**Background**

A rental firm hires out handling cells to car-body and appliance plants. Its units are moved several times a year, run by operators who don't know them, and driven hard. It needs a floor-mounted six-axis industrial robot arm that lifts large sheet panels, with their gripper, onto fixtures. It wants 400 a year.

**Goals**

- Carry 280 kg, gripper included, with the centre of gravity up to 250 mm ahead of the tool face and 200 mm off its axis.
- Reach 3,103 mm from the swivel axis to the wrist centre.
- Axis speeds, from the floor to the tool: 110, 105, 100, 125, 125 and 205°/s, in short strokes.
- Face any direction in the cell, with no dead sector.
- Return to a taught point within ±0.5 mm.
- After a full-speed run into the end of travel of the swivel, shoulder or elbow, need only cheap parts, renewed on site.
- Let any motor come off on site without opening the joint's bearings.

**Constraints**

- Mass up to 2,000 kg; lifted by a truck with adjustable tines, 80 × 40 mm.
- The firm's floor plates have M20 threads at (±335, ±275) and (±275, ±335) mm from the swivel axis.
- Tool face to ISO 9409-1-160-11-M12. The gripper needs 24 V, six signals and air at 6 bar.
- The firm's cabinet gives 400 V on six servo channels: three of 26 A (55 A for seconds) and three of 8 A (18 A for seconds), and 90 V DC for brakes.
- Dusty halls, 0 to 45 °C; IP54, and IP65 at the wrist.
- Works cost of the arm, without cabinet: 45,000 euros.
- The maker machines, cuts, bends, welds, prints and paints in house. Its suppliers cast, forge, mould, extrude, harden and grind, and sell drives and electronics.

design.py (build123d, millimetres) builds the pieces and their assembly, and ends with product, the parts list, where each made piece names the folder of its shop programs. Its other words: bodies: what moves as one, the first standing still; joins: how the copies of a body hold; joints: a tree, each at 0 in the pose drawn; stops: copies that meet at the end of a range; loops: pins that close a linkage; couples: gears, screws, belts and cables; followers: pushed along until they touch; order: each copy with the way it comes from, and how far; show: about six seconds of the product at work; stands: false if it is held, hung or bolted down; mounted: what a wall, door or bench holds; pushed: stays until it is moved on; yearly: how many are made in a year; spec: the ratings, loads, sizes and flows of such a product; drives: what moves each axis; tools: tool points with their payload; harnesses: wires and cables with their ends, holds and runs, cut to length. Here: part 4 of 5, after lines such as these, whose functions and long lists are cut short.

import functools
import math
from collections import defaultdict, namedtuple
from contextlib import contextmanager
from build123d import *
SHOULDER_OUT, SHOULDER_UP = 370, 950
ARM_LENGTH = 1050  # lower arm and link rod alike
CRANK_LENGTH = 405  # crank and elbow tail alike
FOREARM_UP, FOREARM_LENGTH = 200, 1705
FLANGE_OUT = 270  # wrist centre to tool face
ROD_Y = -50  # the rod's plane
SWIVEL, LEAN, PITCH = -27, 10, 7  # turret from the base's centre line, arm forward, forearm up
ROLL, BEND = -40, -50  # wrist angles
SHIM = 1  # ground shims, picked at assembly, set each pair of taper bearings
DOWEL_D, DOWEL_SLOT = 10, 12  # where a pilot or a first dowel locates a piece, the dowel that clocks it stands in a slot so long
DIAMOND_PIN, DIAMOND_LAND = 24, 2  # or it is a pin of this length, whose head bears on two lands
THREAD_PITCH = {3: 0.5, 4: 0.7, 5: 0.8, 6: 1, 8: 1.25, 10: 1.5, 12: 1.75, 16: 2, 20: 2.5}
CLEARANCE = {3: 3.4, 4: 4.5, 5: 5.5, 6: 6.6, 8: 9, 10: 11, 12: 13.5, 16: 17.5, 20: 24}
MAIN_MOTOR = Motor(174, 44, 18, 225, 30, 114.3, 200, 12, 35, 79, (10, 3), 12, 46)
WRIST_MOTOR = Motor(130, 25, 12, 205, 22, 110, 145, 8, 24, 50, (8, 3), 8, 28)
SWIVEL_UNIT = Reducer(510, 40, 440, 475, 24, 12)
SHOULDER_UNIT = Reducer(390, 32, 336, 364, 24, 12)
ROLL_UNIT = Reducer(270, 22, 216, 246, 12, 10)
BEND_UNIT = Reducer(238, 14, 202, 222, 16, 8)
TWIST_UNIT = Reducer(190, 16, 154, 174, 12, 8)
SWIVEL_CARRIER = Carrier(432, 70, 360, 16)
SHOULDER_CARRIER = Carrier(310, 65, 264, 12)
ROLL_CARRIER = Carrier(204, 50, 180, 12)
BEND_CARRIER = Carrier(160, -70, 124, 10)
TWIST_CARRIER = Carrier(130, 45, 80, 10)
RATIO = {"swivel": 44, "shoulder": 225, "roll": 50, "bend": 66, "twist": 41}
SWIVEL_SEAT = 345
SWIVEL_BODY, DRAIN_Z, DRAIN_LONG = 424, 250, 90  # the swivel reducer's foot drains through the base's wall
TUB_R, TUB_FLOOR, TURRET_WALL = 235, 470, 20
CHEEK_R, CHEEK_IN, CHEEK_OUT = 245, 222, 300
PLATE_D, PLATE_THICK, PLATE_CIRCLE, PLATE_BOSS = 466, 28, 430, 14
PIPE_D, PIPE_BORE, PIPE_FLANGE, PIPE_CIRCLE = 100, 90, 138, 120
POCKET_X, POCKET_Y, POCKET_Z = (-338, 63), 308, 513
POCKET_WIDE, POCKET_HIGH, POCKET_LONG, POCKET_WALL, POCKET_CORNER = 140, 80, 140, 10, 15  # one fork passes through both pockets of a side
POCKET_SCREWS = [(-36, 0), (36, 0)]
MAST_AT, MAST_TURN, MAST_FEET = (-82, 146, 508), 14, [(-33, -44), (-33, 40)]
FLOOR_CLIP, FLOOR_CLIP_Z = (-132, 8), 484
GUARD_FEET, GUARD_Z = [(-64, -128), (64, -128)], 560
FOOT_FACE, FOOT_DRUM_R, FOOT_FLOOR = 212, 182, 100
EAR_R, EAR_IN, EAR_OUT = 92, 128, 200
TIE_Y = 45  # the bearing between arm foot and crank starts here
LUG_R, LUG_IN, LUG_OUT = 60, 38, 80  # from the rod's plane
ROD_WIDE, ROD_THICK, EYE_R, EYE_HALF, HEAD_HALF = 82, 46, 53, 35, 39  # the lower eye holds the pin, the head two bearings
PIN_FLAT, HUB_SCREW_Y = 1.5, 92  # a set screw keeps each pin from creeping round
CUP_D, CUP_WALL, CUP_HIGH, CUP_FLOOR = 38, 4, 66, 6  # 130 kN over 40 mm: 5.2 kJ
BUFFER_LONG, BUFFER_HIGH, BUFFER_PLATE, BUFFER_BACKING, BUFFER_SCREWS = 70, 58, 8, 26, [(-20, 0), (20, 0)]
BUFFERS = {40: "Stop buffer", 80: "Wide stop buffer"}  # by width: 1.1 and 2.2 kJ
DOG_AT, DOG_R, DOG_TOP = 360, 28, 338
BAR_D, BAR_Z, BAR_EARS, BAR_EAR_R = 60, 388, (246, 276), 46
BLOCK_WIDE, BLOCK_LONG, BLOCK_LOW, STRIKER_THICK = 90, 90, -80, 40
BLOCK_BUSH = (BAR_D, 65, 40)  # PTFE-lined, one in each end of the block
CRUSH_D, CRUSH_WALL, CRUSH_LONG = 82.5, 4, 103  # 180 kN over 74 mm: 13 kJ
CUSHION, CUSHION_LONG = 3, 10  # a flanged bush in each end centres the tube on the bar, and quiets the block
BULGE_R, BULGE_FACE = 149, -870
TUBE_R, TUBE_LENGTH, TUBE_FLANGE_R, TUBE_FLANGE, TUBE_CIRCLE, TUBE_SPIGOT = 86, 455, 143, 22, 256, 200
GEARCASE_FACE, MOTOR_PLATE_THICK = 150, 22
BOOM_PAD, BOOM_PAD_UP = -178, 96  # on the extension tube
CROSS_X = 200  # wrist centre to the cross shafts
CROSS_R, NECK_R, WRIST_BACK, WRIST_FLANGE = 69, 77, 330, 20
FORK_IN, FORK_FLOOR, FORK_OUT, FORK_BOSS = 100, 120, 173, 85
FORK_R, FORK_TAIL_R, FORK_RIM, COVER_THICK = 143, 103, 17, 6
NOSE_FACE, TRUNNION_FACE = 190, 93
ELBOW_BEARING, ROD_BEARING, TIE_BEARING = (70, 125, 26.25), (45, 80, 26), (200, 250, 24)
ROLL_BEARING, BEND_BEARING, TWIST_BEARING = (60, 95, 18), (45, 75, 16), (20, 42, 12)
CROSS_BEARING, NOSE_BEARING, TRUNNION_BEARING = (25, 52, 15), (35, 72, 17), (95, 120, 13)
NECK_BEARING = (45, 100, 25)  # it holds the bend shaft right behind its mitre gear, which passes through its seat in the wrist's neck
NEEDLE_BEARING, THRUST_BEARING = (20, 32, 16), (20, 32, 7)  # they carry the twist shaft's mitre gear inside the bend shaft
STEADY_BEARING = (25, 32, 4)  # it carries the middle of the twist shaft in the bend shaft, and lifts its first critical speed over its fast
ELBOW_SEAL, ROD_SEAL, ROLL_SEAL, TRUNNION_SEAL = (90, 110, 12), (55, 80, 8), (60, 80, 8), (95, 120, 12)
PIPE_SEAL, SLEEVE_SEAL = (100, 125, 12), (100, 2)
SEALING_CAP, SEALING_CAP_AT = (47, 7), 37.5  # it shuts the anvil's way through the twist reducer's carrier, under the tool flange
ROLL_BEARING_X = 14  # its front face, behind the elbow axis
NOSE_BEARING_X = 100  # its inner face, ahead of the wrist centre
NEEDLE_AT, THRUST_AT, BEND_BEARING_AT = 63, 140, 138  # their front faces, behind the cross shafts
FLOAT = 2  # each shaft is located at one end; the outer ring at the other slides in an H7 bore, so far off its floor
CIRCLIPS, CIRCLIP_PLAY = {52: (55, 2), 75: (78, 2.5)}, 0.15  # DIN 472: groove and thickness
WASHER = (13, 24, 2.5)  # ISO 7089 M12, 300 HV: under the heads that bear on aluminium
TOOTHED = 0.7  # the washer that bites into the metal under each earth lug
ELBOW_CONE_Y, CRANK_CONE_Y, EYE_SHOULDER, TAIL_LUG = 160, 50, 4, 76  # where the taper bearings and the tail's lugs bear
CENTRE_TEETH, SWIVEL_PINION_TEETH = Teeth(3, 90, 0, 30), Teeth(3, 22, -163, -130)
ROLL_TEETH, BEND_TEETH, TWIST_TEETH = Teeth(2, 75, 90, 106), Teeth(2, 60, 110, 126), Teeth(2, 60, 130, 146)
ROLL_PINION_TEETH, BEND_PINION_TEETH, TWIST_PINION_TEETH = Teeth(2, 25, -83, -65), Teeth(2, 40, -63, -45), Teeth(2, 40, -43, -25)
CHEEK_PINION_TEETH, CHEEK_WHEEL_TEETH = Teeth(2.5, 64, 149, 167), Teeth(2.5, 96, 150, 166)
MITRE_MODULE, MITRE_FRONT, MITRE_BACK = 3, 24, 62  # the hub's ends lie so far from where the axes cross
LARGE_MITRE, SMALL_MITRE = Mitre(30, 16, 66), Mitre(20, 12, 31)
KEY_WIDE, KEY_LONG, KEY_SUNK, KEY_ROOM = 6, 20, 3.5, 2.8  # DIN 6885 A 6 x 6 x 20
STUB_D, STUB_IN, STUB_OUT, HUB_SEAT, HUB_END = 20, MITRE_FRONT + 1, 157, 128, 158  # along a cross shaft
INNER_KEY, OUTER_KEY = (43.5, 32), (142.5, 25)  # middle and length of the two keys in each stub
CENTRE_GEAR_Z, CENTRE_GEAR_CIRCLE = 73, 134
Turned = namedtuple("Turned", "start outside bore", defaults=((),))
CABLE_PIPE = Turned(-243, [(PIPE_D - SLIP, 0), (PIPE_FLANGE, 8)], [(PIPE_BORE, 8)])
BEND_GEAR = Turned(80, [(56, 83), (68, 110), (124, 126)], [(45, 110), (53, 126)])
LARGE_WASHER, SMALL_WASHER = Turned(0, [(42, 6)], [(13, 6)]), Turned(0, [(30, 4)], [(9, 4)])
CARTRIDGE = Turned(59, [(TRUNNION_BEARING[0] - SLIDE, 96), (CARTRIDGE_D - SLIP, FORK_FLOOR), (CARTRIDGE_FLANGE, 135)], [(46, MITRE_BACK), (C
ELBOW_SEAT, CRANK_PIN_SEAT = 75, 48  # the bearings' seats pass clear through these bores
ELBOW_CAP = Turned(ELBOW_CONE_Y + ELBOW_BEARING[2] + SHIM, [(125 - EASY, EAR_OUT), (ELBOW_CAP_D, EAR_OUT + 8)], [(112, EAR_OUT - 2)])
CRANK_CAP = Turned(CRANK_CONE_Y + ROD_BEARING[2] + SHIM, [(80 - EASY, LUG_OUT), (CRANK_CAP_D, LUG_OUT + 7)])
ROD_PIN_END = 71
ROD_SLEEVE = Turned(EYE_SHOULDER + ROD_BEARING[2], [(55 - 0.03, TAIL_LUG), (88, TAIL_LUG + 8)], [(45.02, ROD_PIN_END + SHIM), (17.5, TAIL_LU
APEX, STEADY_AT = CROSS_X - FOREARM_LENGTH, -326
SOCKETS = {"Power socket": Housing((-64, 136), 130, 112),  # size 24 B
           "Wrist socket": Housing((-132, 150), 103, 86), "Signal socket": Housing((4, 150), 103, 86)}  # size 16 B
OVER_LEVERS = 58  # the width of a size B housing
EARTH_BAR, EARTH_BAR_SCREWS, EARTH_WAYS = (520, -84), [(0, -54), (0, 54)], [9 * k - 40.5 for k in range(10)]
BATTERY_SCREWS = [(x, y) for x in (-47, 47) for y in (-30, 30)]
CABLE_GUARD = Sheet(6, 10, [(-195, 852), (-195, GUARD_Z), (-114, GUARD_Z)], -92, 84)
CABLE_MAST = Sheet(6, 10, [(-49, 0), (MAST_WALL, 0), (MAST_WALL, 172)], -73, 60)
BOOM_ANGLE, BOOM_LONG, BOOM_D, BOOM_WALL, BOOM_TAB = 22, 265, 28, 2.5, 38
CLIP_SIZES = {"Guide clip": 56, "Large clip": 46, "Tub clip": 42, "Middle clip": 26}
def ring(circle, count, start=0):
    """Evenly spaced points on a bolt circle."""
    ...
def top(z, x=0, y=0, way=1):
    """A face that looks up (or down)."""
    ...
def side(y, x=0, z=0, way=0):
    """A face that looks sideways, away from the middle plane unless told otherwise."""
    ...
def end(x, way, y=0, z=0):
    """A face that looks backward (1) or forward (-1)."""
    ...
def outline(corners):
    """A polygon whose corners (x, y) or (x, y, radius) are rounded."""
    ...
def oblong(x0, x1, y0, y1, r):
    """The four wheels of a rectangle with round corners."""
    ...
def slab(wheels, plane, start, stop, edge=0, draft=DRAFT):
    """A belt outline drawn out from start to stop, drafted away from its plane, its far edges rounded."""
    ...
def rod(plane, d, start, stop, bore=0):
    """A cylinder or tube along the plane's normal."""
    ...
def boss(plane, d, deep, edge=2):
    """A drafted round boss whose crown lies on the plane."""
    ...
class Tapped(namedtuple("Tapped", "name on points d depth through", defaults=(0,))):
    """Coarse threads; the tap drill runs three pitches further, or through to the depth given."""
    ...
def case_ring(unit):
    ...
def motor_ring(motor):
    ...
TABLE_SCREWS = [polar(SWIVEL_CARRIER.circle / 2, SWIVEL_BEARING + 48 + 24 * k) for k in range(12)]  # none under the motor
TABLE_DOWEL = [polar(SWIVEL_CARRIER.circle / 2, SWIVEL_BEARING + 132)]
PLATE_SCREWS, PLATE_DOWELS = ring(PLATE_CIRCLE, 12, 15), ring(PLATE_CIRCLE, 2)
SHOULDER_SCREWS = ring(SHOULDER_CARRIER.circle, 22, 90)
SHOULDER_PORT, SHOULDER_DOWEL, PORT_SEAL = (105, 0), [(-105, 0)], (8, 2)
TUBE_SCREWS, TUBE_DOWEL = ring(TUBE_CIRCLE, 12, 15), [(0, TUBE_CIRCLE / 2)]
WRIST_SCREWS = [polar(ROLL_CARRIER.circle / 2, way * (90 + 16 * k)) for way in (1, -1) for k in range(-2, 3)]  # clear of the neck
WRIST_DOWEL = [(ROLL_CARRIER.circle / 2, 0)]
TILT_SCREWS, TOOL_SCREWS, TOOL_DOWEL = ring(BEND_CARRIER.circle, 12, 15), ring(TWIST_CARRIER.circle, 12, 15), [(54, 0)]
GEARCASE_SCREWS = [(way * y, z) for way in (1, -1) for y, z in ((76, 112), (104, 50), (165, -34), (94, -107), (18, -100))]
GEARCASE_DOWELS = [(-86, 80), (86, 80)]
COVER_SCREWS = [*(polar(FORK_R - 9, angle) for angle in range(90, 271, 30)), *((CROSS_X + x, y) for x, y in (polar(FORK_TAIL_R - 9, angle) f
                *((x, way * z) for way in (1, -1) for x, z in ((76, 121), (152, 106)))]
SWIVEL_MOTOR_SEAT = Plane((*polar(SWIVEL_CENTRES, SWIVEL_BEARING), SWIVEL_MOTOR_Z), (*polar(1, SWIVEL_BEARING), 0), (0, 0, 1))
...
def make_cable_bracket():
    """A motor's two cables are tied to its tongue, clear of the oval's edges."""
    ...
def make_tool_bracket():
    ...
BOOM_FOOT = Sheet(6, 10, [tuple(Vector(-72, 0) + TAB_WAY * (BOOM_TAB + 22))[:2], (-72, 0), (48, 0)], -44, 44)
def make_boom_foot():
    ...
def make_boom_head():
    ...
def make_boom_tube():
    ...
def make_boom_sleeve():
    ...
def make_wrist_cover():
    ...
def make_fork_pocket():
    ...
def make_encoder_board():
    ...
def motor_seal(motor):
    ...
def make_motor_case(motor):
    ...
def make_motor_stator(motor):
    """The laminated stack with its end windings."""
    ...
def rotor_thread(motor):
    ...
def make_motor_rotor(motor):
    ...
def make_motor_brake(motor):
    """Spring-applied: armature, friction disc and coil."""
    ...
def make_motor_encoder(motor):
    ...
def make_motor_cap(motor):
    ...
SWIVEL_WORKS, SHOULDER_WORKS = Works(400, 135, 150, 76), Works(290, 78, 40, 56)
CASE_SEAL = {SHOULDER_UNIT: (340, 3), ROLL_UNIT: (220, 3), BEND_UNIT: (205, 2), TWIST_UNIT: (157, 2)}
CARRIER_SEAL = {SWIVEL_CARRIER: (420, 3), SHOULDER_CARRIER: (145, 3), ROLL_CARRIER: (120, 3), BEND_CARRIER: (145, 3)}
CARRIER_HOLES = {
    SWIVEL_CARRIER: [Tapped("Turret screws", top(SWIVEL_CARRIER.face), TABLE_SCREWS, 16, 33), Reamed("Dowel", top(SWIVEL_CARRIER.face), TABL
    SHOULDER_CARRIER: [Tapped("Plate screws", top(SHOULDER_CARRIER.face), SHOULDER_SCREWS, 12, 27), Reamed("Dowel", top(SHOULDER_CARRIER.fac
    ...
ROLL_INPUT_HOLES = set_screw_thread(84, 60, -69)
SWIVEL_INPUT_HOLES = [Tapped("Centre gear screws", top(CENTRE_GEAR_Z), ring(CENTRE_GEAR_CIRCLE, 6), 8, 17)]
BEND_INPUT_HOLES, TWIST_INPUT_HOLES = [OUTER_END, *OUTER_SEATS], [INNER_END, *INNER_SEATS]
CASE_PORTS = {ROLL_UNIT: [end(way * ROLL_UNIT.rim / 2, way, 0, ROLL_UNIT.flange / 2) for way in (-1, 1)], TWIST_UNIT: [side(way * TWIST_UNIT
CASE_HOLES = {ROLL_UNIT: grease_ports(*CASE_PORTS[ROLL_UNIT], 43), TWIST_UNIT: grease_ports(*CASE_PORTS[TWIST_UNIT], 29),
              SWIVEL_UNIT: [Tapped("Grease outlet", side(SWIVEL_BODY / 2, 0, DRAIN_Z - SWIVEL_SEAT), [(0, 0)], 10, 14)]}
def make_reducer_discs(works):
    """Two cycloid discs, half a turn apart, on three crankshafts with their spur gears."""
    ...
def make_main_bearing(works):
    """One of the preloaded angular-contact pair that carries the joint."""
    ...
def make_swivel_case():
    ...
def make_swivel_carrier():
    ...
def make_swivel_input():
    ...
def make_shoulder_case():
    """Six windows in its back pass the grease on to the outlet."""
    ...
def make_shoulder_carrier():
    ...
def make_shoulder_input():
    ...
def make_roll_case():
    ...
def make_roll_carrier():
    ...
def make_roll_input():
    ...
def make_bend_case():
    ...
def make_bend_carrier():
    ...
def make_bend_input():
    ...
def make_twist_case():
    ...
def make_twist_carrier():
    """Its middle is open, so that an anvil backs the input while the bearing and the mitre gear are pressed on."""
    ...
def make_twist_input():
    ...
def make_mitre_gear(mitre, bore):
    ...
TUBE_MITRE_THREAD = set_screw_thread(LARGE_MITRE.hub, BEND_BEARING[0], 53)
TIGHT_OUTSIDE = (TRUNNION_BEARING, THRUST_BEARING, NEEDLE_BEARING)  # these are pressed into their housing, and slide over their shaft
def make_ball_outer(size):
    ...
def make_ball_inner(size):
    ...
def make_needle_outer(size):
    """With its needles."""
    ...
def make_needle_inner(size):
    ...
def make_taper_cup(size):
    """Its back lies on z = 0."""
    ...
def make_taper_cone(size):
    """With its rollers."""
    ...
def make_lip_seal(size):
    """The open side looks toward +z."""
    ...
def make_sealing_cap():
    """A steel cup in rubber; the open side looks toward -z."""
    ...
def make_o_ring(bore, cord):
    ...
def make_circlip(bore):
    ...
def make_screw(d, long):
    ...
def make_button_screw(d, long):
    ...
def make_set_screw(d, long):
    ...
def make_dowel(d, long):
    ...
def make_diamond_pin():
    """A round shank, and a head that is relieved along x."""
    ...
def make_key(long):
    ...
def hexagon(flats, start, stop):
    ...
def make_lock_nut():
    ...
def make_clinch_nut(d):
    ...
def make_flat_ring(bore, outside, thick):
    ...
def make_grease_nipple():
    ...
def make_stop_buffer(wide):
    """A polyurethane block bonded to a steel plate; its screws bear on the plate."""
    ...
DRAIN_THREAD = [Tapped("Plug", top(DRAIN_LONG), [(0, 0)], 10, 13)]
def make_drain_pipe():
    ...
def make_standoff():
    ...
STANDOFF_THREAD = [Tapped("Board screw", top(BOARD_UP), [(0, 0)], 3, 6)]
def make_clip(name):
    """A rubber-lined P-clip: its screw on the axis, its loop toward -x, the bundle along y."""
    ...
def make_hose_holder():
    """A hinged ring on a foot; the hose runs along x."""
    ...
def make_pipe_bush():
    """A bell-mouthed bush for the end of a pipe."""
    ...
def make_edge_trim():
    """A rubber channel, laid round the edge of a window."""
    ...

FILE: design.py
def make_panel_socket(name):
    """A heavy-duty bulkhead housing with its crimp insert and two locking levers."""
    flange, half = SOCKETS[name].holes / 2 + 5, SOCKETS[name].window / 2
    with BuildPart() as socket:
        add(slab(oblong(-22, 22, -flange, flange, 4), Plane.XY, 0, 4, draft=0))
        add(slab(oblong(-21, 21, -half - 3, half + 3, 5), Plane.XY, 0, 28, draft=0))
        add(slab(oblong(-17, 17, 1 - half, half - 1, 3), Plane.XY, -20, 0, draft=0))
        side_arm, inner = OVER_LEVERS / 2, OVER_LEVERS / 2 - 5
        for way in (1, -1):
            pivot, grip = way * (half - 22), way * (flange + 2)
            bow = [(side_arm, pivot - way * 10), (side_arm, grip + way * 6, 5)], [(inner, grip), (inner, pivot - way * 10)]
            corners = [*bow[0], *((-x, *rest) for x, *rest in bow[0][::-1] + bow[1][::-1]), *bow[1]]
            extrude(top(10) * outline(corners), 14, dir=(0, 0, 1))
            add(rod(end(0, 1, pivot, 17), 8, -inner - 1, inner + 1))
        window(top(28), -18, 18, -half, half, 3, 16)
        pierce(top(4), SOCKET_SCREWS[name], CLEARANCE[4], 4)
    return socket.part


EARTH_BAR_WIDE, EARTH_BAR_HIGH = 10, 12


def make_earth_bar():
    """It lies along y; each way has a clamping screw of its own."""
    with BuildPart() as bar:
        Box(EARTH_BAR_WIDE, 120, EARTH_BAR_HIGH, align=(Align.CENTER, Align.CENTER, Align.MIN))
        add([boss(top(EARTH_BAR_HIGH + 4, 0, y), 7, 4, 1) for y in EARTH_WAYS])
        pierce(end(EARTH_BAR_WIDE / 2, 1), [(y, EARTH_BAR_HIGH / 2) for y in EARTH_WAYS], 5.5, EARTH_BAR_WIDE)
        pierce(top(EARTH_BAR_HIGH), EARTH_BAR_SCREWS, CLEARANCE[4], EARTH_BAR_HIGH)
    return bar.part


def make_feed_through(bore, insert):
    """A bulkhead body, M16 x 1.5, for a plug or a hose."""
    with BuildPart() as union:
        add([hexagon(22, 0, 5), turned(Turned(-22, [(16, 0), (19, 16)]))])
        add([rod(Plane.XY, bore, 5, 17, insert), rod(Plane.XY, min(bore, 13), -23, -11)], mode=Mode.SUBTRACT)
    return union.part


def make_panel_nut():
    with BuildPart() as nut:
        add(hexagon(19, 0, 2.8))
        Cylinder(8, 8, mode=Mode.SUBTRACT)
    return nut.part


CELL_D, CELL_LONG, CELLS = 34.2, 61.5, [(x, y) for x in (-18, 18) for y in (-18, 18)]  # IEC LR20


def make_battery_case():
    with BuildPart() as case:
        add(slab(oblong(-54, 54, -44, 44, 6), Plane.XY, 0, 3, draft=0))
        add(slab(oblong(-39, 39, -39, 39, 8), Plane.XY, -CELL_LONG, 0, draft=0))
        pierce(top(3), CELLS, CELL_D + 0.4, CELL_LONG)
        pierce(top(3), BATTERY_SCREWS, CLEARANCE[4], 3)
    return case.part


def make_battery_lid():
    with BuildPart() as lid:
        add(slab(oblong(-54, 54, -44, 44, 6), Plane.XY, 0, 3, draft=0))
        add(slab(oblong(-39, 39, -39, 39, 8), Plane.XY, 0, 10, edge=3))
        pierce(top(3), BATTERY_SCREWS, CLEARANCE[4], 3)
    return lid.part


def make_cell():
    return turned(Turned(0, [(CELL_D, CELL_LONG - 1.5), (9, CELL_LONG)]))


# ================================================================ parts list
IRON, ALLOY, GEAR_STEEL, SHAFT_STEEL, PLATE_STEEL, SHEET_STEEL = "ductile iron", "aluminium A356", "case-hardening steel 16MnCr5", "alloy steel 42CrMo4", "mild steel S235", "steel DC01"
STRONG_STEEL = "structural steel S355"
YELLOW, BLACK, GREY, RED, BRIGHT, BLACKENED = "#f5c400 paint", "#1b1b1d paint", "#55585c paint", "#c4161c plastic", "steel", "blackened steel"
MAKERS, PIECES = {}, {}


def made(material, finish, *makers):
    for make in makers:
        folder = make.__name__.removeprefix("make_")
        name = folder.replace("_", " ").capitalize()
        MAKERS[name], PIECES[name] = make, {"folder": folder, "material": material, "finish": finish}


def bought(name, sold_as, make, *sizes, **words):
    MAKERS[name], PIECES[name] = functools.partial(make, *sizes), {"bought": sold_as, **words}
    return name


def numbers(vector):
    return [round(v, 5) + 0.0 for v in vector]


def female(holes):
    return [{"male": False, "d": hole.d, "pitch": THREAD_PITCH[hole.d], "from": numbers(hole.on.from_local_coords((x, y, 0))), "to": numbers(hole.on.from_local_coords((x, y, -hole.depth)))}
            for hole in holes if isinstance(hole, Tapped) for x, y in hole.points]


def male(d, long, pitch=None):
    return [{"male": True, "d": d, "pitch": pitch or THREAD_PITCH[d], "from": [0, 0, 0], "to": [0, 0, -long]}]


made(IRON, BLACK, make_base)
made(IRON, YELLOW, make_turret, make_shoulder_plate, make_lower_arm, make_link_rod, make_elbow_housing)
made("austempered ductile iron GJS-800-10", YELLOW, make_crank)  # it yields at 500 MPa; a crash brings about 360
made(ALLOY, YELLOW, make_forearm_tube, make_motor_plate, make_wrist_body, make_tilting_housing)
made("aluminium 5052-H32", YELLOW, make_wrist_cover)
made(GEAR_STEEL, BRIGHT, make_centre_gear, make_swivel_pinion, make_roll_pinion, make_bend_pinion, make_twist_pinion, make_roll_gear, make_bend_gear, make_twist_gear, make_cheek_pinion, make_cheek_wheel)
made(SHAFT_STEEL, BRIGHT, make_roll_shaft, make_bend_shaft, make_twist_shaft, make_cross_shaft, make_elbow_shaft, make_crank_pin)
made(SHAFT_STEEL, BLACKENED, make_tool_flange, make_stop_block)
made(SHAFT_STEEL, "zinc steel", make_rod_pin)
made(SHAFT_STEEL, "chrome", make_stop_bar)
made(PLATE_STEEL, "zinc steel", make_crush_cup)
made("steel C45", BRIGHT, make_cartridge, make_bend_spacer, make_twist_spacer, make_elbow_spacer, make_crank_spacer, make_large_end_washer, make_small_end_washer)
made("steel C45", BLACKENED, make_cable_pipe, make_elbow_cap, make_crank_cap, make_rod_sleeve)
made(SHEET_STEEL, GREY, make_connector_panel, make_box_lid, make_box_floor)
made(PLATE_STEEL, GREY, make_box_frame, make_box_rim)
made("foam", "black rubber", make_frame_gasket, make_lid_gasket)  # closed-cell EPDM
made(STRONG_STEEL, YELLOW, make_cable_guard)
made(SHEET_STEEL, YELLOW, make_cable_bracket)
made(PLATE_STEEL, BLACK, make_tool_bracket, make_boom_tube, make_boom_sleeve, make_crush_tube)
made(STRONG_STEEL, BLACK, make_boom_foot, make_boom_head, make_fork_pocket, make_cable_mast)
made("FR4", "green plastic", make_encoder_board)

for name, motor, rating, grams in (("Main motor", MAIN_MOTOR, "5.5 kW, 53 Nm and 26 A at stall, 4000 rpm at most,", (7200, 10600, 6600, 3000, 300, 300)), ("Wrist motor", WRIST_MOTOR, "2.7 kW, 16 Nm and 8 A at stall,", (3000, 4400, 2700, 1400, 300, 200))):
    sold_as = f"AC servo motor 400 V {rating} with 90 V brake and absolute encoder"
    bought(name + " case", sold_as, make_motor_case, motor, finish=BLACK, grams=grams[0])
    bought(name + " stator", sold_as, make_motor_stator, motor, finish="copper", grams=grams[1])
    bought(name + " rotor", sold_as, make_motor_rotor, motor, finish=BRIGHT, grams=grams[2], threads=female(rotor_thread(motor)))
    bought(name + " brake", sold_as, make_motor_brake, motor, finish="zinc steel", grams=grams[3])
    bought(name + " encoder", sold_as, make_motor_encoder, motor, finish="black plastic", grams=grams[4])
    bought(name + " cap", sold_as, make_motor_cap, motor, finish=RED, grams=grams[5])

for axis, unit, carrier, makers, input_holes, works, kilos in (
        ("swivel", SWIVEL_UNIT, SWIVEL_CARRIER, (make_swivel_case, make_swivel_carrier, make_swivel_input), SWIVEL_INPUT_HOLES, SWIVEL_WORKS, (43, 56, 10, 33, 3)),
        ("shoulder", SHOULDER_UNIT, SHOULDER_CARRIER, (make_shoulder_case, make_shoulder_carrier, make_shoulder_input), [], SHOULDER_WORKS, (31, 39, 2, 24, 2)),
        ("roll", ROLL_UNIT, ROLL_CARRIER, (make_roll_case, make_roll_carrier, make_roll_input), ROLL_INPUT_HOLES, None, (10, 17, 2.5)),
        ("bend", BEND_UNIT, BEND_CARRIER, (make_bend_case, make_bend_carrier, make_bend_input), BEND_INPUT_HOLES, None, (8, 12, 0.7)),
        ("twist", TWIST_UNIT, TWIST_CARRIER, (make_twist_case, make_twist_carrier, make_twist_input), TWIST_INPUT_HOLES, None, (4.5, 7, 1.2))):
    name, sold_as = axis.capitalize() + " reducer", f"two-stage cycloidal reducer {RATIO[axis]}:1 with main bearings and seal, {carrier.d} mm output"
    bought(name + " case", sold_as, makers[0], finish=BLACKENED, grams=1000 * kilos[0], threads=female(CASE_HOLES.get(unit, ())))
    bought(name + " carrier", sold_as, makers[1], finish=BLACKENED, grams=1000 * kilos[1], threads=female(CARRIER_HOLES[carrier]))
    bought(name + " input", sold_as, makers[2], finish=BRIGHT, grams=1000 * kilos[2], threads=female(input_holes))
    if works:
        bought(name + " discs", sold_as, make_reducer_discs, works, finish=BRIGHT, grams=1000 * kilos[3])
        bought(name + " bearing", sold_as, make_main_bearing, works, finish=BRIGHT, grams=1000 * kilos[4])

BALL_BEARINGS = {TIE_BEARING: (61840, 2700), ROLL_BEARING: (6012, 420), BEND_BEARING: (6009, 240), TWIST_BEARING: (6004, 70), CROSS_BEARING: (6205, 130), NOSE_BEARING: (6207, 290),
                 TRUNNION_BEARING: (61819, 300), THRUST_BEARING: (61804, 18), STEADY_BEARING: (61705, 7), NECK_BEARING: (6309, 830)}
TAPER_BEARINGS = {ELBOW_BEARING: (30214, 1260), ROD_BEARING: (33109, 540)}
NEEDLE_BEARINGS = {NEEDLE_BEARING: ("NKI2016", 48)}
for table, kind, halves in ((BALL_BEARINGS, "sealed ball", {"outer ring": make_ball_outer, "inner ring": make_ball_inner}),
                            (TAPER_BEARINGS, "taper roller", {"outer ring": make_taper_cup, "inner ring": make_taper_cone}),
                            (NEEDLE_BEARINGS, "C3 needle roller", {"outer ring": make_needle_outer, "inner ring": make_needle_inner})):
    for size, (code, grams) in table.items():
        for (half, make), share in zip(halves.items(), (0.65, 0.35) if size in TIGHT_OUTSIDE else (0.5, 0.5)):
            bought(f"Bearing {code} {half}", "{} bearing {}, {} x {} x {}".format(kind, code, *size), make, size, finish=BRIGHT, material="bearing steel 100Cr6", grams=round(share * grams, 1))
for size in (PIPE_SEAL, ELBOW_SEAL, ROD_SEAL, ROLL_SEAL, TRUNNION_SEAL):
    bought(f"Lip seal {size[0]}", "rotary shaft seal {} x {} x {}, type A, nbr".format(*size), make_lip_seal, size, finish="black rubber", material="rubber NBR", grams=round(size[1] * size[2] / 20))
bought("Diamond pin", f"diamond locating pin {DOWEL_D} x {DIAMOND_PIN}, shank p6, head e7, hardened steel", make_diamond_pin, finish="steel", grams=12)
bought("Sealing cap", "bore sealing cap {} x {}, steel in nbr".format(*SEALING_CAP), make_sealing_cap, finish="black rubber", material="rubber NBR", grams=16)
for name, d in CLIP_SIZES.items():
    bought(name, f"P-clip {d} mm, rubber-lined steel, M6", make_clip, name, finish="zinc steel", grams=d)
for size in ((100, 125), (63, 80), (25, 35), (20, 28)):
    bought(f"Shim {size[1]}", "shim ring {} x {} x {}, steel, DIN 988".format(*size, SHIM), make_flat_ring, *size, SHIM, finish=BRIGHT, grams=round((size[1] ** 2 - size[0] ** 2) / 160))
bought("Washer", "ISO7089 M12", make_flat_ring, *WASHER, finish=BLACKENED)
bought("Lock nut", "ISO7040 M8", make_lock_nut, finish="zinc steel")
KEYS = {KEY_LONG: "Key", OUTER_KEY[1]: "Middle key", INNER_KEY[1]: "Long key"}
for long, name in KEYS.items():
    bought(name, f"parallel key DIN6885 A 6 x 6 x {long}, steel C45", make_key, long, finish=BRIGHT, grams=long // 4)
for name, bore, grams in (("Circlip", CROSS_BEARING[1], 8), ("Large circlip", BEND_BEARING[1], 19)):
    bought(name, f"internal circlip DIN472 {bore} x {CIRCLIPS[bore][1]}", make_circlip, bore, finish=BLACKENED, material="spring steel", grams=grams, flexible=True)
bought("Grease nipple", "cone-head lubricating nipple M6", make_grease_nipple, finish="zinc steel", grams=3, threads=male(6, 5.5))
for wide, name in BUFFERS.items():
    bought(name, f"polyurethane block buffer {BUFFER_LONG} x {wide} x {BUFFER_HIGH}, 95 Shore A, on a steel plate", make_stop_buffer, wide, finish="black rubber", grams=8 * wide)
bought("Buffer bush", f"flanged polyurethane bush {BAR_D} x 75 x {CUSHION_LONG}, 95 Shore A", make_buffer_bush, finish="black rubber", grams=22)
bought("Plain bush", "PTFE-lined steel plain bush {} x {} x {}, ISO 3547".format(*BLOCK_BUSH), make_plain_bush, finish="bronze", grams=145)
bought("Drain pipe", f"grease extension tube M10 x {DRAIN_LONG}, male-female, steel", make_drain_pipe, finish="zinc steel", grams=125, threads=male(10, 10) + female(DRAIN_THREAD))
bought("Pipe bush", f"push-in end bush for conduit of {PIPE_BORE} mm bore, polyamide", make_pipe_bush, finish="black plastic", material="PA6", grams=65)
bought("Edge trim", "edge protection channel for walls to 16 mm, EPDM, 340 long", make_edge_trim, finish="black rubber", material="rubber EPDM", grams=40, flexible=True)
bought("Toothed washer", "serrated lock washer DIN6798 A 6.4, steel", make_flat_ring, 6.4, 11, TOOTHED, finish="zinc steel", grams=0.4)
bought("Earth bar", "earth bar, 10 ways of 1.5 to 16 mm2, brass", make_earth_bar, finish="brass", grams=110)
bought("Standoff", "hexagon standoff M3 x 10, male-female, brass", make_standoff, finish="brass", grams=2, threads=male(3, 5) + female(STANDOFF_THREAD))
bought("Hose holder", "holder for conduit of 48 mm outside, polyamide", make_hose_holder, finish="black plastic", material="PA6", grams=130)
for name, sold_as, grams in (("Power socket", "modular heavy-duty bulkhead connector 24 B, 500 V, 9 contacts 70 A, 12 contacts 16 A, frame with 4 earth terminals and 3 screen clamps", 560),  # two modules a motor
                             ("Wrist socket", "modular heavy-duty bulkhead connector 16 B, 500 V, 9 contacts 40 A, 12 contacts 10 A, frame with 4 earth terminals and 3 screen clamps", 360),  # one module a motor
                             ("Signal socket", "heavy-duty bulkhead connector 16 B, 40 contacts, 250 V 10 A", 260)):
    bought(name, sold_as, make_panel_socket, name, finish="grey paint", grams=grams)
bought("Tool socket", "M12 8-pin panel socket with solder cups, 30 V 2 A", make_feed_through, 15.4, 9.4, finish="nickel", grams=40, threads=male(16, 22, 1.5))
bought("Air union", "push-in bulkhead union for 8 mm hose", make_feed_through, 8, 0, finish="nickel", grams=45, threads=male(16, 22, 1.5))
bought("Panel nut", "panel nut M16 x 1.5", make_panel_nut, finish="nickel", grams=3, threads=[{"male": False, "d": 16, "pitch": 1.5, "from": [0, 0, 0], "to": [0, 0, 2.8]}])
bought("Battery case", "panel battery box for four D cells, 6 V, with leads", make_battery_case, finish="black plastic", material="ABS", grams=140)
bought("Battery lid", "lid of a panel battery box, with its contact bridges", make_battery_lid, finish="black plastic", material="ABS", grams=50)
bought("Cell", "alkaline cell LR20 1.5 V", make_cell, finish="nickel", grams=140)
for name, mitre, bore, grams in (("Tube", LARGE_MITRE, BEND_BEARING[0], 560), ("Large", LARGE_MITRE, STUB_D, 790), ("Small", SMALL_MITRE, STUB_D, 270)):
    bought(name + " mitre gear", f"hardened and lapped mitre gear, module 3, {mitre.count} teeth, keyed bore {bore}", make_mitre_gear, mitre, bore,
           finish=BRIGHT, material=GEAR_STEEL, grams=grams, threads=female(TUBE_MITRE_THREAD * (bore > STUB_D)))


# ================================================================ where the links stand
BASE, TURRET = Rot(0, 0, -SWIVEL), Location()
SHOULDER = Pos(-SHOULDER_OUT, 0, SHOULDER_UP)
ARM, CRANK = SHOULDER * Rot(0, -LEAN, 0), SHOULDER * Rot(0, PITCH, 0)
ROD = CRANK * Pos(CRANK_LENGTH, ROD_Y, 0) * Rot(0, -PITCH - LEAN, 0)
FOREARM = ARM * Pos(0, 0, ARM_LENGTH) * Rot(0, LEAN + PITCH, 0)
TUBE = FOREARM * Pos(BULGE_FACE, 0, FOREARM_UP)
WRIST = FOREARM * Pos(-FOREARM_LENGTH, 0, FOREARM_UP) * Rot(ROLL, 0, 0)
HAND = WRIST * Rot(0, BEND, 0)
OVER = Rot(180, 0, 0)


def on(frame, plane, lift=0):
    return frame * plane.location * Pos(0, 0, lift)


def up(z):
    return Pos(0, 0, z)


def point(place, x=0, y=0, z=0):
    return numbers((place * Pos(x, y, z)).position)


def heading(place, x=0, y=0, z=0):
    return numbers((place * Pos(x, y, z)).position - place.position)


def meshed(place, count, mate, mate_count):
    """Turns a gear about its axis until its teeth lie in its mate's gaps."""
    (x, y, _), (u, v, _) = (place.inverse() * mate * up(50)).position, (mate.inverse() * place * up(50)).position
    phase = (0.5 - math.atan2(v, u) * mate_count / math.tau) / count
    return place * Rot(0, 0, (math.degrees(math.atan2(y, x)) - 360 * phase) % (360 / count))


# ================================================================ fitting: each call places copies, gives them their body and adds their step to the order
PLACES, BODIES, JOINS, ORDER = defaultdict(list), defaultdict(list), [], []
BENCHES = [ORDER]


def copy_of(name, place, body):
    PLACES[name].append(place)
    BODIES[body].append(f"{name}-{len(PLACES[name])}")
    return BODIES[body][-1]


def step(copies, place=None, travel=0, **words):
    """The copies come in along the place's z axis: from below it if travel is negative."""
    way = {"from": heading(place, z=math.copysign(1, travel)), "travel": abs(travel)} if travel else {}
    BENCHES[-1].append({"put": list(copies), **way, **words})
    return copies


@contextmanager
def group(name, place=None, travel=0, **words):
    """What is fitted inside is built aside, and then put as one."""
    BENCHES.append([])
    yield
    ORDER.append({"group": name, "steps": BENCHES.pop()})
    step(["@" + name], place, travel, **words)


def fit(name, place, body, travel=0, **joined):
    copy, = step([copy_of(name, place, body)], place, travel)
    JOINS.extend([copy, other, how] for how, other in joined.items())
    return copy


def pattern(name, place, points, body, travel):
    return step([copy_of(name, place * Pos(*at), body) for at in points], place, travel)


def screws(d, long, place, body, points=((0, 0),), kind="Screw", sideways=False, sunk=0):
    """sideways: a flange stands behind the heads, so each screw is first brought in from the rim."""
    standard, make = {"Screw": ("ISO4762", make_screw), "Button screw": ("ISO7380", make_button_screw), "Set screw": ("ISO4026", make_set_screw)}[kind]
    name = bought(f"{kind} M{d}x{long}", f"{standard} M{d}x{long}", make, d, long, finish=BLACKENED)
    if sideways:
        return [step([copy_of(name, place * Pos(*at), body)], path=[heading(place, z=long + 3), heading(place, *at)])[0] for at in points]
    return pattern(name, place, points, body, sunk + long + 5)


def flange_screws(long, place, body, points):
    """M12 on hardened washers."""
    for at in points:
        step([copy_of("Washer", place * Pos(*at), body)], path=[heading(place, z=10), heading(place, *at)])
    screws(12, long, place * up(WASHER[2]), body, points, sideways=True)


def dowels(place, points, body, seat, d=DOWEL_D, long=24, sunk=12):
    pins = pattern(bought(f"Dowel {d}x{long}", f"ISO2338 {d}x{long}", make_dowel, d, long), place * up(-sunk), points, body, long + 20)
    JOINS.extend([pin, seat, "press"] for pin in pins)  # m6 pins, drawn at their nominal size


def diamond_pin(face, at, body, seat):
    """Pressed home in a made piece, on the bench; its head enters a reducer's carrier."""
    fit("Diamond pin", face * Pos(*at, -DIAMOND_PIN / 2 - 1), body, 40, press=seat)


def o_ring(face, size, body):
    """It lies on the floor of its groove."""
    name = "{}x{}".format(*size)
    return fit(bought("O-ring " + name, "ORING " + name, make_o_ring, *size), face * up(-0.28 * size[1]), body, 120)


def lip_seal(size, place, body, travel, seat):
    return fit(f"Lip seal {size[0]}", place, body, travel, press=seat)  # its rubber rim is 0.3 over the bore, but is drawn at the bore's size


def bearing(size, place, travel, outer, inner):
    """outer and inner: each ring's body, and the copy that it is pressed to, if any."""
    rings = [copy_of(f"Bearing {(BALL_BEARINGS | TAPER_BEARINGS | NEEDLE_BEARINGS)[size][0]} {half} ring", place, seat[0]) for half, seat in (("outer", outer), ("inner", inner))]
    JOINS.extend([copy, other, "press"] for copy, seat in zip(rings, (outer, inner)) for other in seat[1:])
    return step(rings, place, travel)


def keys(shaft, seats, body):
    for seat in seats:
        fit(KEYS[seat.long], on(shaft, seat.on, -KEY_SUNK), body, 8)


def end_screw(face, body):
    fit("Small end washer", face, body, 40)
    screws(8, 20, face * up(SMALL_WASHER.outside[0][1]), body)


def grease(frame, ports, body):
    fit("Grease nipple", on(frame, ports[0]), body, 15)
    screws(10, 10, on(frame, ports[1]), body, kind="Set screw")


def buffers(frame, seats, body):
    for seat, wide in seats:
        fit(BUFFERS[wide], on(frame, seat), body, 30)
        screws(8, 20, on(frame, seat, BUFFER_PLATE), body, BUFFER_SCREWS)


def clinch_nuts(sheet, frame, thick, body, *rows):
    for nuts in rows:
        name = bought(f"Clinch nut M{nuts.d}", f"CLINCH M{nuts.d}", make_clinch_nut, nuts.d, finish="zinc steel")
        # Pressing makes the sheet flow into the nut's undercut, which is not drawn
        JOINS.extend([nut, sheet, "press"] for nut in pattern(name, on(frame, nuts.on, -thick) * OVER, [(x, -y) for x, y in nuts.points], body, 6))


def clip(name, place, body, screw=12):
    """A P-clip with its screw, as a hold of the harness."""
    copy = fit(name, place, body, 10)
    screws(6, screw, place * up(2.2), body)
    out, high = clip_reach(name)
    return {"by": copy, "at": point(place, -out, 0, high), "along": heading(place, y=1)}


def reducer(name, place, bodies, carrier_place=None, input_place=None, works=False):
    """bodies: those of the case, the carrier and the input."""
    places = dict(case=place, carrier=carrier_place or place, input=input_place or place)
    unit = [copy_of(f"{name} reducer {part}", at, body) for (part, at), body in zip(places.items(), bodies)]
    if works:
        unit += [copy_of(name + " reducer discs", places["carrier"], bodies[1]), *(copy_of(name + " reducer bearing", place * up(z), bodies[0]) for z in (0, -78))]
    return step(unit)


Servo = namedtuple("Servo", "size place case cap rotor")
SERVOS = {}


def servo(axis, size, seat, body, rotor_place=None, pinion=None):
    name, shaft, rotor_place = "Main motor" if size is MAIN_MOTOR else "Wrist motor", axis + " rotor", rotor_place or seat
    with group(axis + " motor", seat, 200):
        unit = step([*(copy_of(f"{name} {part}", seat, body) for part in ("case", "cap", "stator", "brake", "encoder")), copy_of(name + " rotor", rotor_place, shaft)])
        o_ring(seat * OVER, motor_seal(size), body)
        if pinion:
            fit(pinion, rotor_place, shaft, -100)
            face = rotor_place * up(-size.reach - 1) * OVER
            if size is MAIN_MOTOR:
                fit("Large end washer", face, shaft, 100)
                screws(12, 30, face * up(LARGE_WASHER.outside[0][1]), shaft)
            else:
                end_screw(face, shaft)
    screws(size.screw, 35 if size is MAIN_MOTOR else 25, seat * up(size.flange), body, motor_ring(size))
    SERVOS[axis] = Servo(size, seat, unit[0], unit[1], unit[-1])


def feed_through(name, face, sheet, body):
    copy = fit(name, face, body, 30)
    fit("Panel nut", face * up(-sheet.thick) * OVER, body, 25)
    return copy


# ---------------------------------------------------------------- axis 1
STOP_BAR = on(TURRET, side(0, -DOG_AT, BAR_Z, 1))


def fit_swivel_stop():
    front, middle, cushions = on(TURRET, BAR_FRONT), Pos(-DOG_AT, 0, BAR_Z), []
    with group("stop block", front, 100):
        block = fit("Stop block", middle, "stop block")
        for way in (1, -1):
            fit("Plain bush", on(middle, side(way * BLOCK_LONG / 2)), "stop block", 50, press=block)
    for name, way in (("far", 1), ("near", -1)):
        foot = on(middle, side(way * BAR_EARS[0], way=-way), CUSHION)
        with group(name + " crush tube", front, 100):
            tube = fit("Crush tube", foot, "turret")
            cushions += [fit("Buffer bush", mouth, "turret", -20, press=tube) for mouth in (foot, foot * up(CRUSH_LONG) * OVER)]
    bar = fit("Stop bar", STOP_BAR, "turret", 600)
    JOINS.extend([cushion, bar, "press"] for cushion in cushions)
    screws(10, 35, front, "turret", BAR_SCREWS)


def fit_swivel():
    seat = up(SWIVEL_SEAT)
    fit("Base", BASE, "base")
    with group("swivel reducer", seat, 250):
        case, carrier, *_ = reducer("Swivel", BASE * seat, ("base", "turret", "centre gear"), seat, seat, works=True)
        lip_seal(PIPE_SEAL, seat * up(-116), "base", -30, case)
    screws(12, 60, BASE * seat * up(SWIVEL_UNIT.flange), "base", case_ring(SWIVEL_UNIT))
    drain = on(BASE * seat, CASE_HOLES[SWIVEL_UNIT][0].on)
    fit("Drain pipe", drain, "base", 110)
    screws(10, 10, drain * up(DRAIN_LONG), "base", kind="Set screw")
    fit("Centre gear", seat * up(CENTRE_GEAR_Z), "centre gear", 40)
    screws(8, 35, seat * up(CENTRE_GEAR_Z + 21), "centre gear", ring(CENTRE_GEAR_CIRCLE, 6))
    dowels(seat * up(SWIVEL_CARRIER.face), TABLE_DOWEL, "turret", carrier)
    o_ring(seat * up(SWIVEL_CARRIER.face), CARRIER_SEAL[SWIVEL_CARRIER], "turret")
    fit("Turret", TURRET, "turret", 100)
    screws(16, 80, up(TUB_FLOOR - 4), "turret", TABLE_SCREWS)  # straight on the iron, with sealant under their heads
    fit("Grease nipple", on(TURRET, TURRET_NIPPLE), "turret", 15)
    fit_swivel_stop()
    for flank in (*stop_seats(-1), *stop_seats(1)):
        fit("Crush cup", on(TURRET, flank) * OVER, "turret", -30)
        screws(8, 20, on(TURRET, flank, CUP_FLOOR), "turret", sunk=CUP_HIGH - CUP_FLOOR)
    pipe_seat = up(TUB_FLOOR - 2)
    flange = pipe_seat * up(CABLE_PIPE.outside[-1][1])
    o_ring(pipe_seat, SLEEVE_SEAL, "turret")
    with group("cable pipe", flange, 800):
        pipe = fit("Cable pipe", pipe_seat, "turret")
        for mouth in (flange, pipe_seat * up(CABLE_PIPE.start) * OVER):
            fit("Pipe bush", mouth, "turret", 30, press=pipe)  # its gripping ribs are not drawn
    screws(6, 16, flange, "turret", ring(PIPE_CIRCLE, 4, 45))
    mast = on(TURRET, MAST_SEAT)
    with group("cable mast", path=[[0, 0, 10], [0, -60, 0], [0, 0, 700]]):
        fit("Cable mast", mast, "turret")
        clip("Guide clip", on(mast, MAST_GUIDE) * Rot(0, 0, -GUIDE_LEAN), "turret", 8)  # the harness turns freely in this one
        HOLDS["mast"] = clip("Large clip", on(mast, MAST_CLIP) * Rot(0, 0, -CLIP_LEAN), "turret", 8)
    screws(8, 20, mast * up(CABLE_MAST.thick), "turret", MAST_FEET)
    HOLDS["tub"] = clip("Tub clip", Pos(*FLOOR_CLIP, FLOOR_CLIP_Z) * Rot(0, 0, 200), "turret")
    motor = SWIVEL_MOTOR_SEAT.location
    servo("swivel", MAIN_MOTOR, motor, "turret", meshed(motor, SWIVEL_PINION_TEETH.count, seat, CENTRE_TEETH.count), "Swivel pinion")
    fit("Cable guard", TURRET, "turret", 700)
    screws(8, 20, up(GUARD_Z + CABLE_GUARD.thick), "turret", GUARD_FEET)
    HOLDS["guard"] = clip("Middle clip", on(TURRET, GUARD_CLIP) * Rot(0, 0, 90), "turret", 8)
    for pad in (on(TURRET, side(way * POCKET_Y, x, POCKET_Z)) for way in (-1, 1) for x in POCKET_X):
        fit("Fork pocket", pad, "turret", 50)
        screws(16, 35, pad * up(POCKET_WALL), "turret", POCKET_SCREWS)


# ---------------------------------------------------------------- axes 2 and 3
def fit_shoulder():
    sides = ((-1, ARM, "lower arm", "shoulder"), (1, CRANK, "crank", "crank"))
    with group("arm and crank", TURRET, 600):
        arm = fit("Lower arm", ARM, "lower arm")
        buffers(ARM, link_seats(), "lower arm")
        # The outer ring floats in the crank, and centres it while the reducers and plates are screwed tight.
        bearing(TIE_BEARING, on(ARM, side(TIE_Y)), 200, ("crank",), ("lower arm", arm))
        step([copy_of("Crank", CRANK, "crank")], on(CRANK, FAR), 400)
        for way, frame, body, _ in sides:
            screws(10, 10, on(frame, foot_outlet(way)), body, kind="Set screw")
        for name, pad in zip(("foot", "back", "side"), ARM_CLIPS):
            HOLDS[name] = clip("Middle clip", on(ARM, pad), "lower arm")
        for wall in ARM_WINDOWS:
            fit("Edge trim", on(ARM, wall), "lower arm", 40, snap=arm)
    for way, frame, body, axis in sides:
        case, carrier, plate = on(frame, side(way * FOOT_FACE)), shoulder_face(way * FOOT_FACE).location, shoulder_face(way * CHEEK_OUT).location
        with group(axis + " reducer", case, 250):
            _, output, *_ = reducer("Shoulder", case, (body, "turret", axis + " rotor"), carrier, carrier, works=True)
            o_ring(case * OVER, CASE_SEAL[SHOULDER_UNIT], body)
            o_ring(carrier * up(SHOULDER_CARRIER.face), CARRIER_SEAL[SHOULDER_CARRIER], "turret")
            o_ring(carrier * Pos(*SHOULDER_PORT, SHOULDER_CARRIER.face), PORT_SEAL, "turret")
            dowels(carrier * up(SHOULDER_CARRIER.face), SHOULDER_DOWEL, "turret", output)
        screws(12, 50, case * up(SHOULDER_UNIT.flange), body, case_ring(SHOULDER_UNIT))
        with group(axis + " plate", plate, 60):
            dowels(plate * up(-PLATE_THICK), PLATE_DOWELS, "turret", fit("Shoulder plate", plate, "turret"), long=36)
        screws(12, 60, plate * up(PLATE_BOSS), "turret", SHOULDER_SCREWS)
        screws(12, 35, plate * up(-13), "turret", PLATE_SCREWS)
        fit("Grease nipple", on(plate, PLATE_NIPPLE), "turret", 15)
        servo(axis, MAIN_MOTOR, plate * Rot(0, 0, 90 + 90 * way), "turret", plate)


# ---------------------------------------------------------------- forearm with axis 4
LONG_SHAFTS = on(FOREARM, forearm_face(0))
MITRES = LONG_SHAFTS * up(APEX)
ROLL_TUBE = LONG_SHAFTS * Rot(0, 0, 180)  # its gear's set screw faces the grease outlet

def fit_long_shafts():
    """Each bearing is pressed by its tight ring, while the other ring slides."""
    lip_seal(ROLL_SEAL, LONG_SHAFTS * up(ROLL_BEARING_X - 12), "forearm", 170, "Elbow housing-1")
    bearing(ROLL_BEARING, LONG_SHAFTS * up(ROLL_BEARING_X), 160, ("forearm",), ("roll shaft", "Roll shaft-1"))
    step([copy_of("Key", on(ROLL_TUBE, ROLL_SHAFT_CUTS[1].on, -KEY_SUNK), "roll shaft")], path=[heading(ROLL_TUBE, x=8), heading(ROLL_TUBE, z=130)])
    fit("Roll gear", ROLL_TUBE, "roll shaft", 130)
    screws(6, 12, on(ROLL_TUBE, ROLL_GEAR_CUTS[0].on, -3), "roll shaft", kind="Set screw")
    with group("bend shaft", LONG_SHAFTS, 1700):
        tube = fit("Bend shaft", LONG_SHAFTS, "bend shaft")
        bearing(BEND_BEARING, LONG_SHAFTS * up(BEND_GEAR.start - BEND_BEARING[2]), 70, ("roll shaft",), ("bend shaft", tube))
        keys(LONG_SHAFTS, BEND_SHAFT_CUTS[1:], "bend shaft")
        fit("Bend gear", LONG_SHAFTS, "bend shaft", 50)
        screws(6, 12, on(LONG_SHAFTS, BEND_GEAR_CUTS[0].on, 0.5), "bend shaft", kind="Set screw")
    bearing(BEND_BEARING, MITRES * up(BEND_BEARING_AT), -130, ("wrist",), ("bend shaft", tube))
    fit("Large circlip", MITRES * up(BEND_BEARING_AT) * OVER, "wrist", 120)
    fit("Bend spacer", MITRES, "bend shaft", -120)
    bearing(NECK_BEARING, MITRES * up(MITRE_BACK), -70, ("wrist",), ("bend shaft", tube))  # its outer ring floats in the wrist, which slides on over it
    keys(LONG_SHAFTS, BEND_SHAFT_CUTS[:1], "bend shaft")
    MITRE_OF["bend shaft"] = fit("Tube mitre gear", MITRES, "bend shaft", -60)
    screws(6, 12, on(MITRES, TUBE_MITRE_THREAD[0].on, 1.5), "bend shaft", kind="Set screw")
    with group("twist shaft", LONG_SHAFTS, 1700):
        shaft = fit("Twist shaft", LONG_SHAFTS, "twist shaft")
        bearing(STEADY_BEARING, LONG_SHAFTS * up(STEADY_AT), -950, ("bend shaft",), ("twist shaft", shaft))
        keys(LONG_SHAFTS, TWIST_SHAFT_CUTS[:1], "twist shaft")
        fit("Twist gear", LONG_SHAFTS, "twist shaft", 70)
        screws(6, 12, on(LONG_SHAFTS, TWIST_GEAR_CUTS[0].on, 2), "twist shaft", kind="Set screw")
        bearing(TWIST_BEARING, LONG_SHAFTS * up(GEARCASE_FACE + FLOAT), 30, ("forearm",), ("twist shaft", shaft))
    # The end screw clamps gear, shim, both inner rings and the spacer against the shaft's shoulder; the shim sets the mesh.
    bearing(THRUST_BEARING, MITRES * up(THRUST_AT), -130, ("bend shaft", tube), ("twist shaft",))
    fit("Twist spacer", MITRES, "twist shaft", -130)
    bearing(NEEDLE_BEARING, MITRES * up(NEEDLE_AT), -70, ("bend shaft", tube), ("twist shaft",))
    fit("Shim 28", MITRES * up(MITRE_BACK), "twist shaft", -50)
    step([copy_of("Long key", on(MITRES, seat.on, -KEY_SUNK), "twist shaft") for seat in twin_seats(TWIST_KEY_AT, INNER_KEY[1])], MITRES, -50)
    MITRE_OF["twist shaft"] = fit("Small mitre gear", MITRES, "twist shaft", -60)
    end_screw(MITRES * up(MITRE_FRONT) * OVER, "twist shaft")


def fit_forearm():
    housing = fit("Elbow housing", FOREARM, "forearm")
    joint = on(FOREARM, forearm_face(BULGE_FACE, -1))
    dowels(joint, TUBE_DOWEL, "forearm", housing)
    step([copy_of("Forearm tube", TUBE, "forearm")], joint, 50)
    flange_screws(45, joint * up(TUBE_FLANGE), "forearm", TUBE_SCREWS)
    case, carrier = joint * up(TUBE_LENGTH), on(WRIST, end(WRIST_BACK + ROLL_CARRIER.face, -1))
    face = carrier * up(ROLL_CARRIER.face)
    with group("roll reducer", case, 1450):
        reducer("Roll", case, ("forearm", "wrist", "roll shaft"), carrier)
        o_ring(case * OVER, CASE_SEAL[ROLL_UNIT], "forearm")
        with group("roll shaft", LONG_SHAFTS, 60):
            fit("Roll shaft", ROLL_TUBE, "roll shaft")
            keys(ROLL_TUBE, ROLL_SHAFT_CUTS[:1], "roll shaft")
        screws(6, 12, on(case, ROLL_INPUT_HOLES[0].on), "roll shaft", kind="Set screw")
        o_ring(face, CARRIER_SEAL[ROLL_CARRIER], "wrist")
    screws(10, 45, case * up(ROLL_UNIT.flange), "forearm", case_ring(ROLL_UNIT))
    grease(case, CASE_PORTS[ROLL_UNIT], "forearm")
    fit_long_shafts()
    grease(FOREARM, GEARCASE_PORTS, "forearm")
    back = on(FOREARM, forearm_face(GEARCASE_FACE))
    dowels(back, GEARCASE_DOWELS, "forearm", housing)
    fit("Motor plate", back * up(MOTOR_PLATE_THICK), "forearm", 400)  # bedded in liquid flange sealant, which is not drawn
    screws(8, 25, back * up(MOTOR_PLATE_THICK - 9), "forearm", GEARCASE_SCREWS)
    for axis, pinion, wheel, turn in (("bend", BEND_PINION_TEETH, BEND_TEETH, -90), ("twist", TWIST_PINION_TEETH, TWIST_TEETH, 90), ("roll", ROLL_PINION_TEETH, ROLL_TEETH, 90)):
        seat = on(FOREARM, pinion_face(axis, GEARCASE_FACE + MOTOR_PLATE_THICK))
        servo(axis, WRIST_MOTOR, seat * Rot(0, 0, turn), "forearm", meshed(seat, pinion.count, ROLL_TUBE if axis == "roll" else LONG_SHAFTS, wheel.count), axis.capitalize() + " pinion")


def fit_linkage():
    with group("forearm", FOREARM, 400):
        fit_forearm()
    fit("Elbow shaft", on(FOREARM, FAR), "forearm", 450)
    screws(12, 25, on(FOREARM, HUB_SCREW), "forearm", kind="Set screw", sunk=40)
    for way in (-1, 1):
        ear = on(ARM, side(0, 0, ARM_LENGTH, way))
        fit("Elbow spacer", ear, "forearm", 100)
        # The lips beside all taper bearings look outward, so that spent grease leaves under them
        lip_seal(ELBOW_SEAL, ear * up(EAR_IN + 7 + ELBOW_SEAL[2]) * OVER, "lower arm", -90, "Lower arm-1")
        bearing(ELBOW_BEARING, ear * up(ELBOW_CAP.start - SHIM) * OVER, -60, ("lower arm",), ("forearm", "Elbow shaft-1"))
        fit("Shim 125", ear * up(ELBOW_CAP.start - SHIM), "lower arm", 30)
        fit("Elbow cap", ear, "lower arm", 40)
        screws(8, 20, ear * up(ELBOW_CAP.outside[-1][1]), "lower arm", ELBOW_CAP_CUTS[0].points)
    with group("link rod", on(CRANK, end(0, 1)), 200):
        link = fit("Link rod", ROD, "link rod")
        for way in (-1, 1):
            eye = on(ROD, side(0, 0, ARM_LENGTH, way))
            bearing(ROD_BEARING, eye * up(EYE_SHOULDER), 50, ("link rod", link), ("forearm", "Rod pin-1"))
            lip_seal(ROD_SEAL, eye * up(HEAD_HALF - ROD_SEAL[2]), "link rod", 30, link)
    fit("Crank pin", on(ROD, FAR), "link rod", -180)
    screws(12, 25, on(ROD, top(PIN_FLAT - CRANK_PIN_SEAT / 2 - 25, way=-1)), "link rod", kind="Set screw")
    for way in (-1, 1):
        lug = on(CRANK, side(ROD_Y, CRANK_LENGTH, 0, way))
        fit("Crank spacer", lug, "link rod", 70)
        lip_seal(ROD_SEAL, lug * up(LUG_IN + 2 + ROD_SEAL[2]) * OVER, "crank", -60, "Crank-1")
        bearing(ROD_BEARING, lug * up(CRANK_CAP.start - SHIM) * OVER, -50, ("crank",), ("link rod", "Crank pin-1"))
        fit("Shim 80", lug * up(CRANK_CAP.start - SHIM), "crank", 30)
        fit("Crank cap", lug, "crank", 30)
        screws(6, 16, lug * up(CRANK_CAP.outside[-1][1]), "crank", CRANK_CAP_CUTS[0].points, "Button screw")
    tail = on(FOREARM, side(ROD_Y, CRANK_LENGTH, 0, 1))
    fit("Rod pin", tail, "forearm", -180)
    fit("Shim 35", tail * up(ROD_PIN_END), "forearm", 30)
    fit("Rod sleeve", tail, "forearm", 80)
    screws(6, 20, tail * up(ROD_SLEEVE.outside[-1][1]), "forearm", ROD_SLEEVE_CUTS[0].points)
    screws(16, 35, tail * up(ROD_SLEEVE.outside[-1][1]), "forearm")
    for frame, inlets, body in ((ARM, EAR_NIPPLES, "lower arm"), (CRANK, LUG_NIPPLES, "crank"), (ROD, [ROD_NIPPLE], "link rod")):
        for inlet in inlets:
            fit("Grease nipple", on(frame, inlet), body, 15)


# ---------------------------------------------------------------- axes 5 and 6
def cartridge(body, seat, shaft, mitre):
    """A cross shaft on two bearings in its sleeve, with a mitre gear at its inner end."""
    o_ring(seat * up(FORK_FLOOR), SLEEVE_SEAL, "wrist")
    with group(body + " cartridge", seat, 200):
        fit("Cartridge", seat, "wrist")
        with group(body, seat, 130):
            spindle = fit("Cross shaft", shaft, body)
            bearing(CROSS_BEARING, seat * up(MITRE_BACK), -60, ("wrist",), (body, spindle))
            bearing(CROSS_BEARING, seat * up(HUB_SEAT - CROSS_BEARING[2]), 60, ("wrist",), (body, spindle))
        fit("Circlip", seat * up(HUB_SEAT), "wrist", 50)
        keys(shaft, INNER_SEATS + OUTER_SEATS, body)
        MITRE_OF[body] = fit("Large mitre gear" if mitre is LARGE_MITRE else "Small mitre gear", shaft, body, -50, press=spindle)
        end_screw(shaft * up(MITRE_FRONT) * OVER, body)
    screws(6, 25, seat * up(CARTRIDGE.outside[-1][1]), "wrist", CARTRIDGE_SCREWS)
    return spindle


def cheek_gear(name, shaft, body, stub):
    fit(name, shaft, body, 70, press=stub)
    end_screw(shaft * up(HUB_END), body)


def fit_wrist():
    far, near, case, trunnion = (on(WRIST, plane) for plane in (side(0, CROSS_X, 0, 1), side(0, CROSS_X, 0, -1), side(FORK_FLOOR), NEAR))
    large, small, pinion, wheel = LARGE_MITRE.count, SMALL_MITRE.count, CHEEK_PINION_TEETH.count, CHEEK_WHEEL_TEETH.count
    bend_cross, twist_cross = meshed(far, large, MITRES, large), meshed(near, small, MITRES, small)
    bend_input, relay = meshed(on(WRIST, FAR), wheel, bend_cross, pinion), meshed(trunnion, wheel, twist_cross, pinion)
    twist_input = meshed(on(HAND, end(0, -1)), small, relay, small)
    nose, flange, carrier = on(HAND, end(-NOSE_FACE, -1)), on(HAND, end(-FLANGE_OUT, -1)), on(HAND, side(FORK_FLOOR))
    with group("wrist", on(WRIST, end(0, -1)), 200):
        diamond_pin(on(WRIST, end(WRIST_BACK, 1)), *WRIST_DOWEL, "wrist", fit("Wrist body", WRIST, "wrist"))
        for ports in WRIST_PORTS:
            grease(WRIST, ports, "wrist")
        with group("hand", nose, 300):
            housing = fit("Tilting housing", HAND, "hand")
            grease(HAND, TILT_PORTS, "hand")
            with group("twist reducer", nose, 220):
                _, output, shaft = reducer("Twist", nose, ("hand", "flange", "twist input"), input_place=twist_input)
                o_ring(nose * OVER, CASE_SEAL[TWIST_UNIT], "hand")
                bearing(NOSE_BEARING, twist_input * up(NOSE_BEARING_X), -100, ("hand",), ("twist input", shaft))
                keys(twist_input, INNER_SEATS, "twist input")
                MITRE_OF["twist input"] = fit("Small mitre gear", twist_input, "twist input", -50, press=shaft)
                end_screw(twist_input * up(MITRE_FRONT) * OVER, "twist input")
                fit("Sealing cap", nose * up(SEALING_CAP_AT), "flange", 20, press=output)  # its rubber rim is 0.3 over the bore, but is drawn at the bore's size
            screws(8, 35, nose * up(TWIST_UNIT.flange), "hand", case_ring(TWIST_UNIT))
            grease(nose, CASE_PORTS[TWIST_UNIT], "hand")
            with group("tool flange", flange, 30):
                diamond_pin(nose * up(TWIST_CARRIER.face) * OVER, *TOOL_DOWEL, "flange", fit("Tool flange", flange, "flange"))
            screws(10, 30, flange * up(-19), "flange", TOOL_SCREWS)
            floor = on(HAND, side(27 - TRUNNION_FACE))
            bearing(TRUNNION_BEARING, floor, 50, ("hand", housing), ("wrist",))
            lip_seal(TRUNNION_SEAL, floor * up(26) * OVER, "hand", -30, housing)
        with group("bend reducer", case, 160):
            stubs = {"bend input": reducer("Bend", case, ("wrist", "hand", "bend input"), carrier, bend_input)[-1]}
            keys(bend_input, OUTER_SEATS, "bend input")
            o_ring(case * OVER, CASE_SEAL[BEND_UNIT], "wrist")
            o_ring(carrier * up(BEND_CARRIER.face) * OVER, CARRIER_SEAL[BEND_CARRIER], "hand")
        screws(8, 35, case * up(BEND_UNIT.flange), "wrist", case_ring(BEND_UNIT))
        screws(10, 90, carrier * up(5), "hand", TILT_SCREWS)
        cheek_gear("Cheek wheel", bend_input, "bend input", stubs["bend input"])  # over an anvil that comes in through the open trunnion
        for body, *sizes in (("relay shaft", trunnion, relay, SMALL_MITRE), ("twist cross shaft", near, twist_cross, SMALL_MITRE), ("bend cross shaft", far, bend_cross, LARGE_MITRE)):
            stubs[body] = cartridge(body, *sizes)
        for name, shaft, body in (("Cheek pinion", bend_cross, "bend cross shaft"), ("Cheek wheel", relay, "relay shaft"), ("Cheek pinion", twist_cross, "twist cross shaft")):
            cheek_gear(name, shaft, body, stubs[body])  # drawn on by the stub's own thread
        for face in (on(WRIST, side(way * FORK_OUT)) for way in (1, -1)):
            fit("Wrist cover", face, "wrist", 20)  # bedded in liquid flange sealant, which is not drawn
            screws(6, 16, face * up(COVER_THICK), "wrist", COVER_SCREWS, "Button screw")
    flange_screws(40, on(WRIST, end(WRIST_BACK - WRIST_FLANGE, -1)), "wrist", WRIST_SCREWS)


# ---------------------------------------------------------------- the tool hose's brackets and the connector box
BOOM_SEAT = on(TUBE, top(BOOM_PAD_UP, BOOM_PAD))
BOOM = BOOM_SEAT * Pos(BOOM_FOOT.legs[1][0], 0, 0) * Rot(0, BOOM_ANGLE - 90, 0) * Pos(BOOM_TAB, 0, 0)
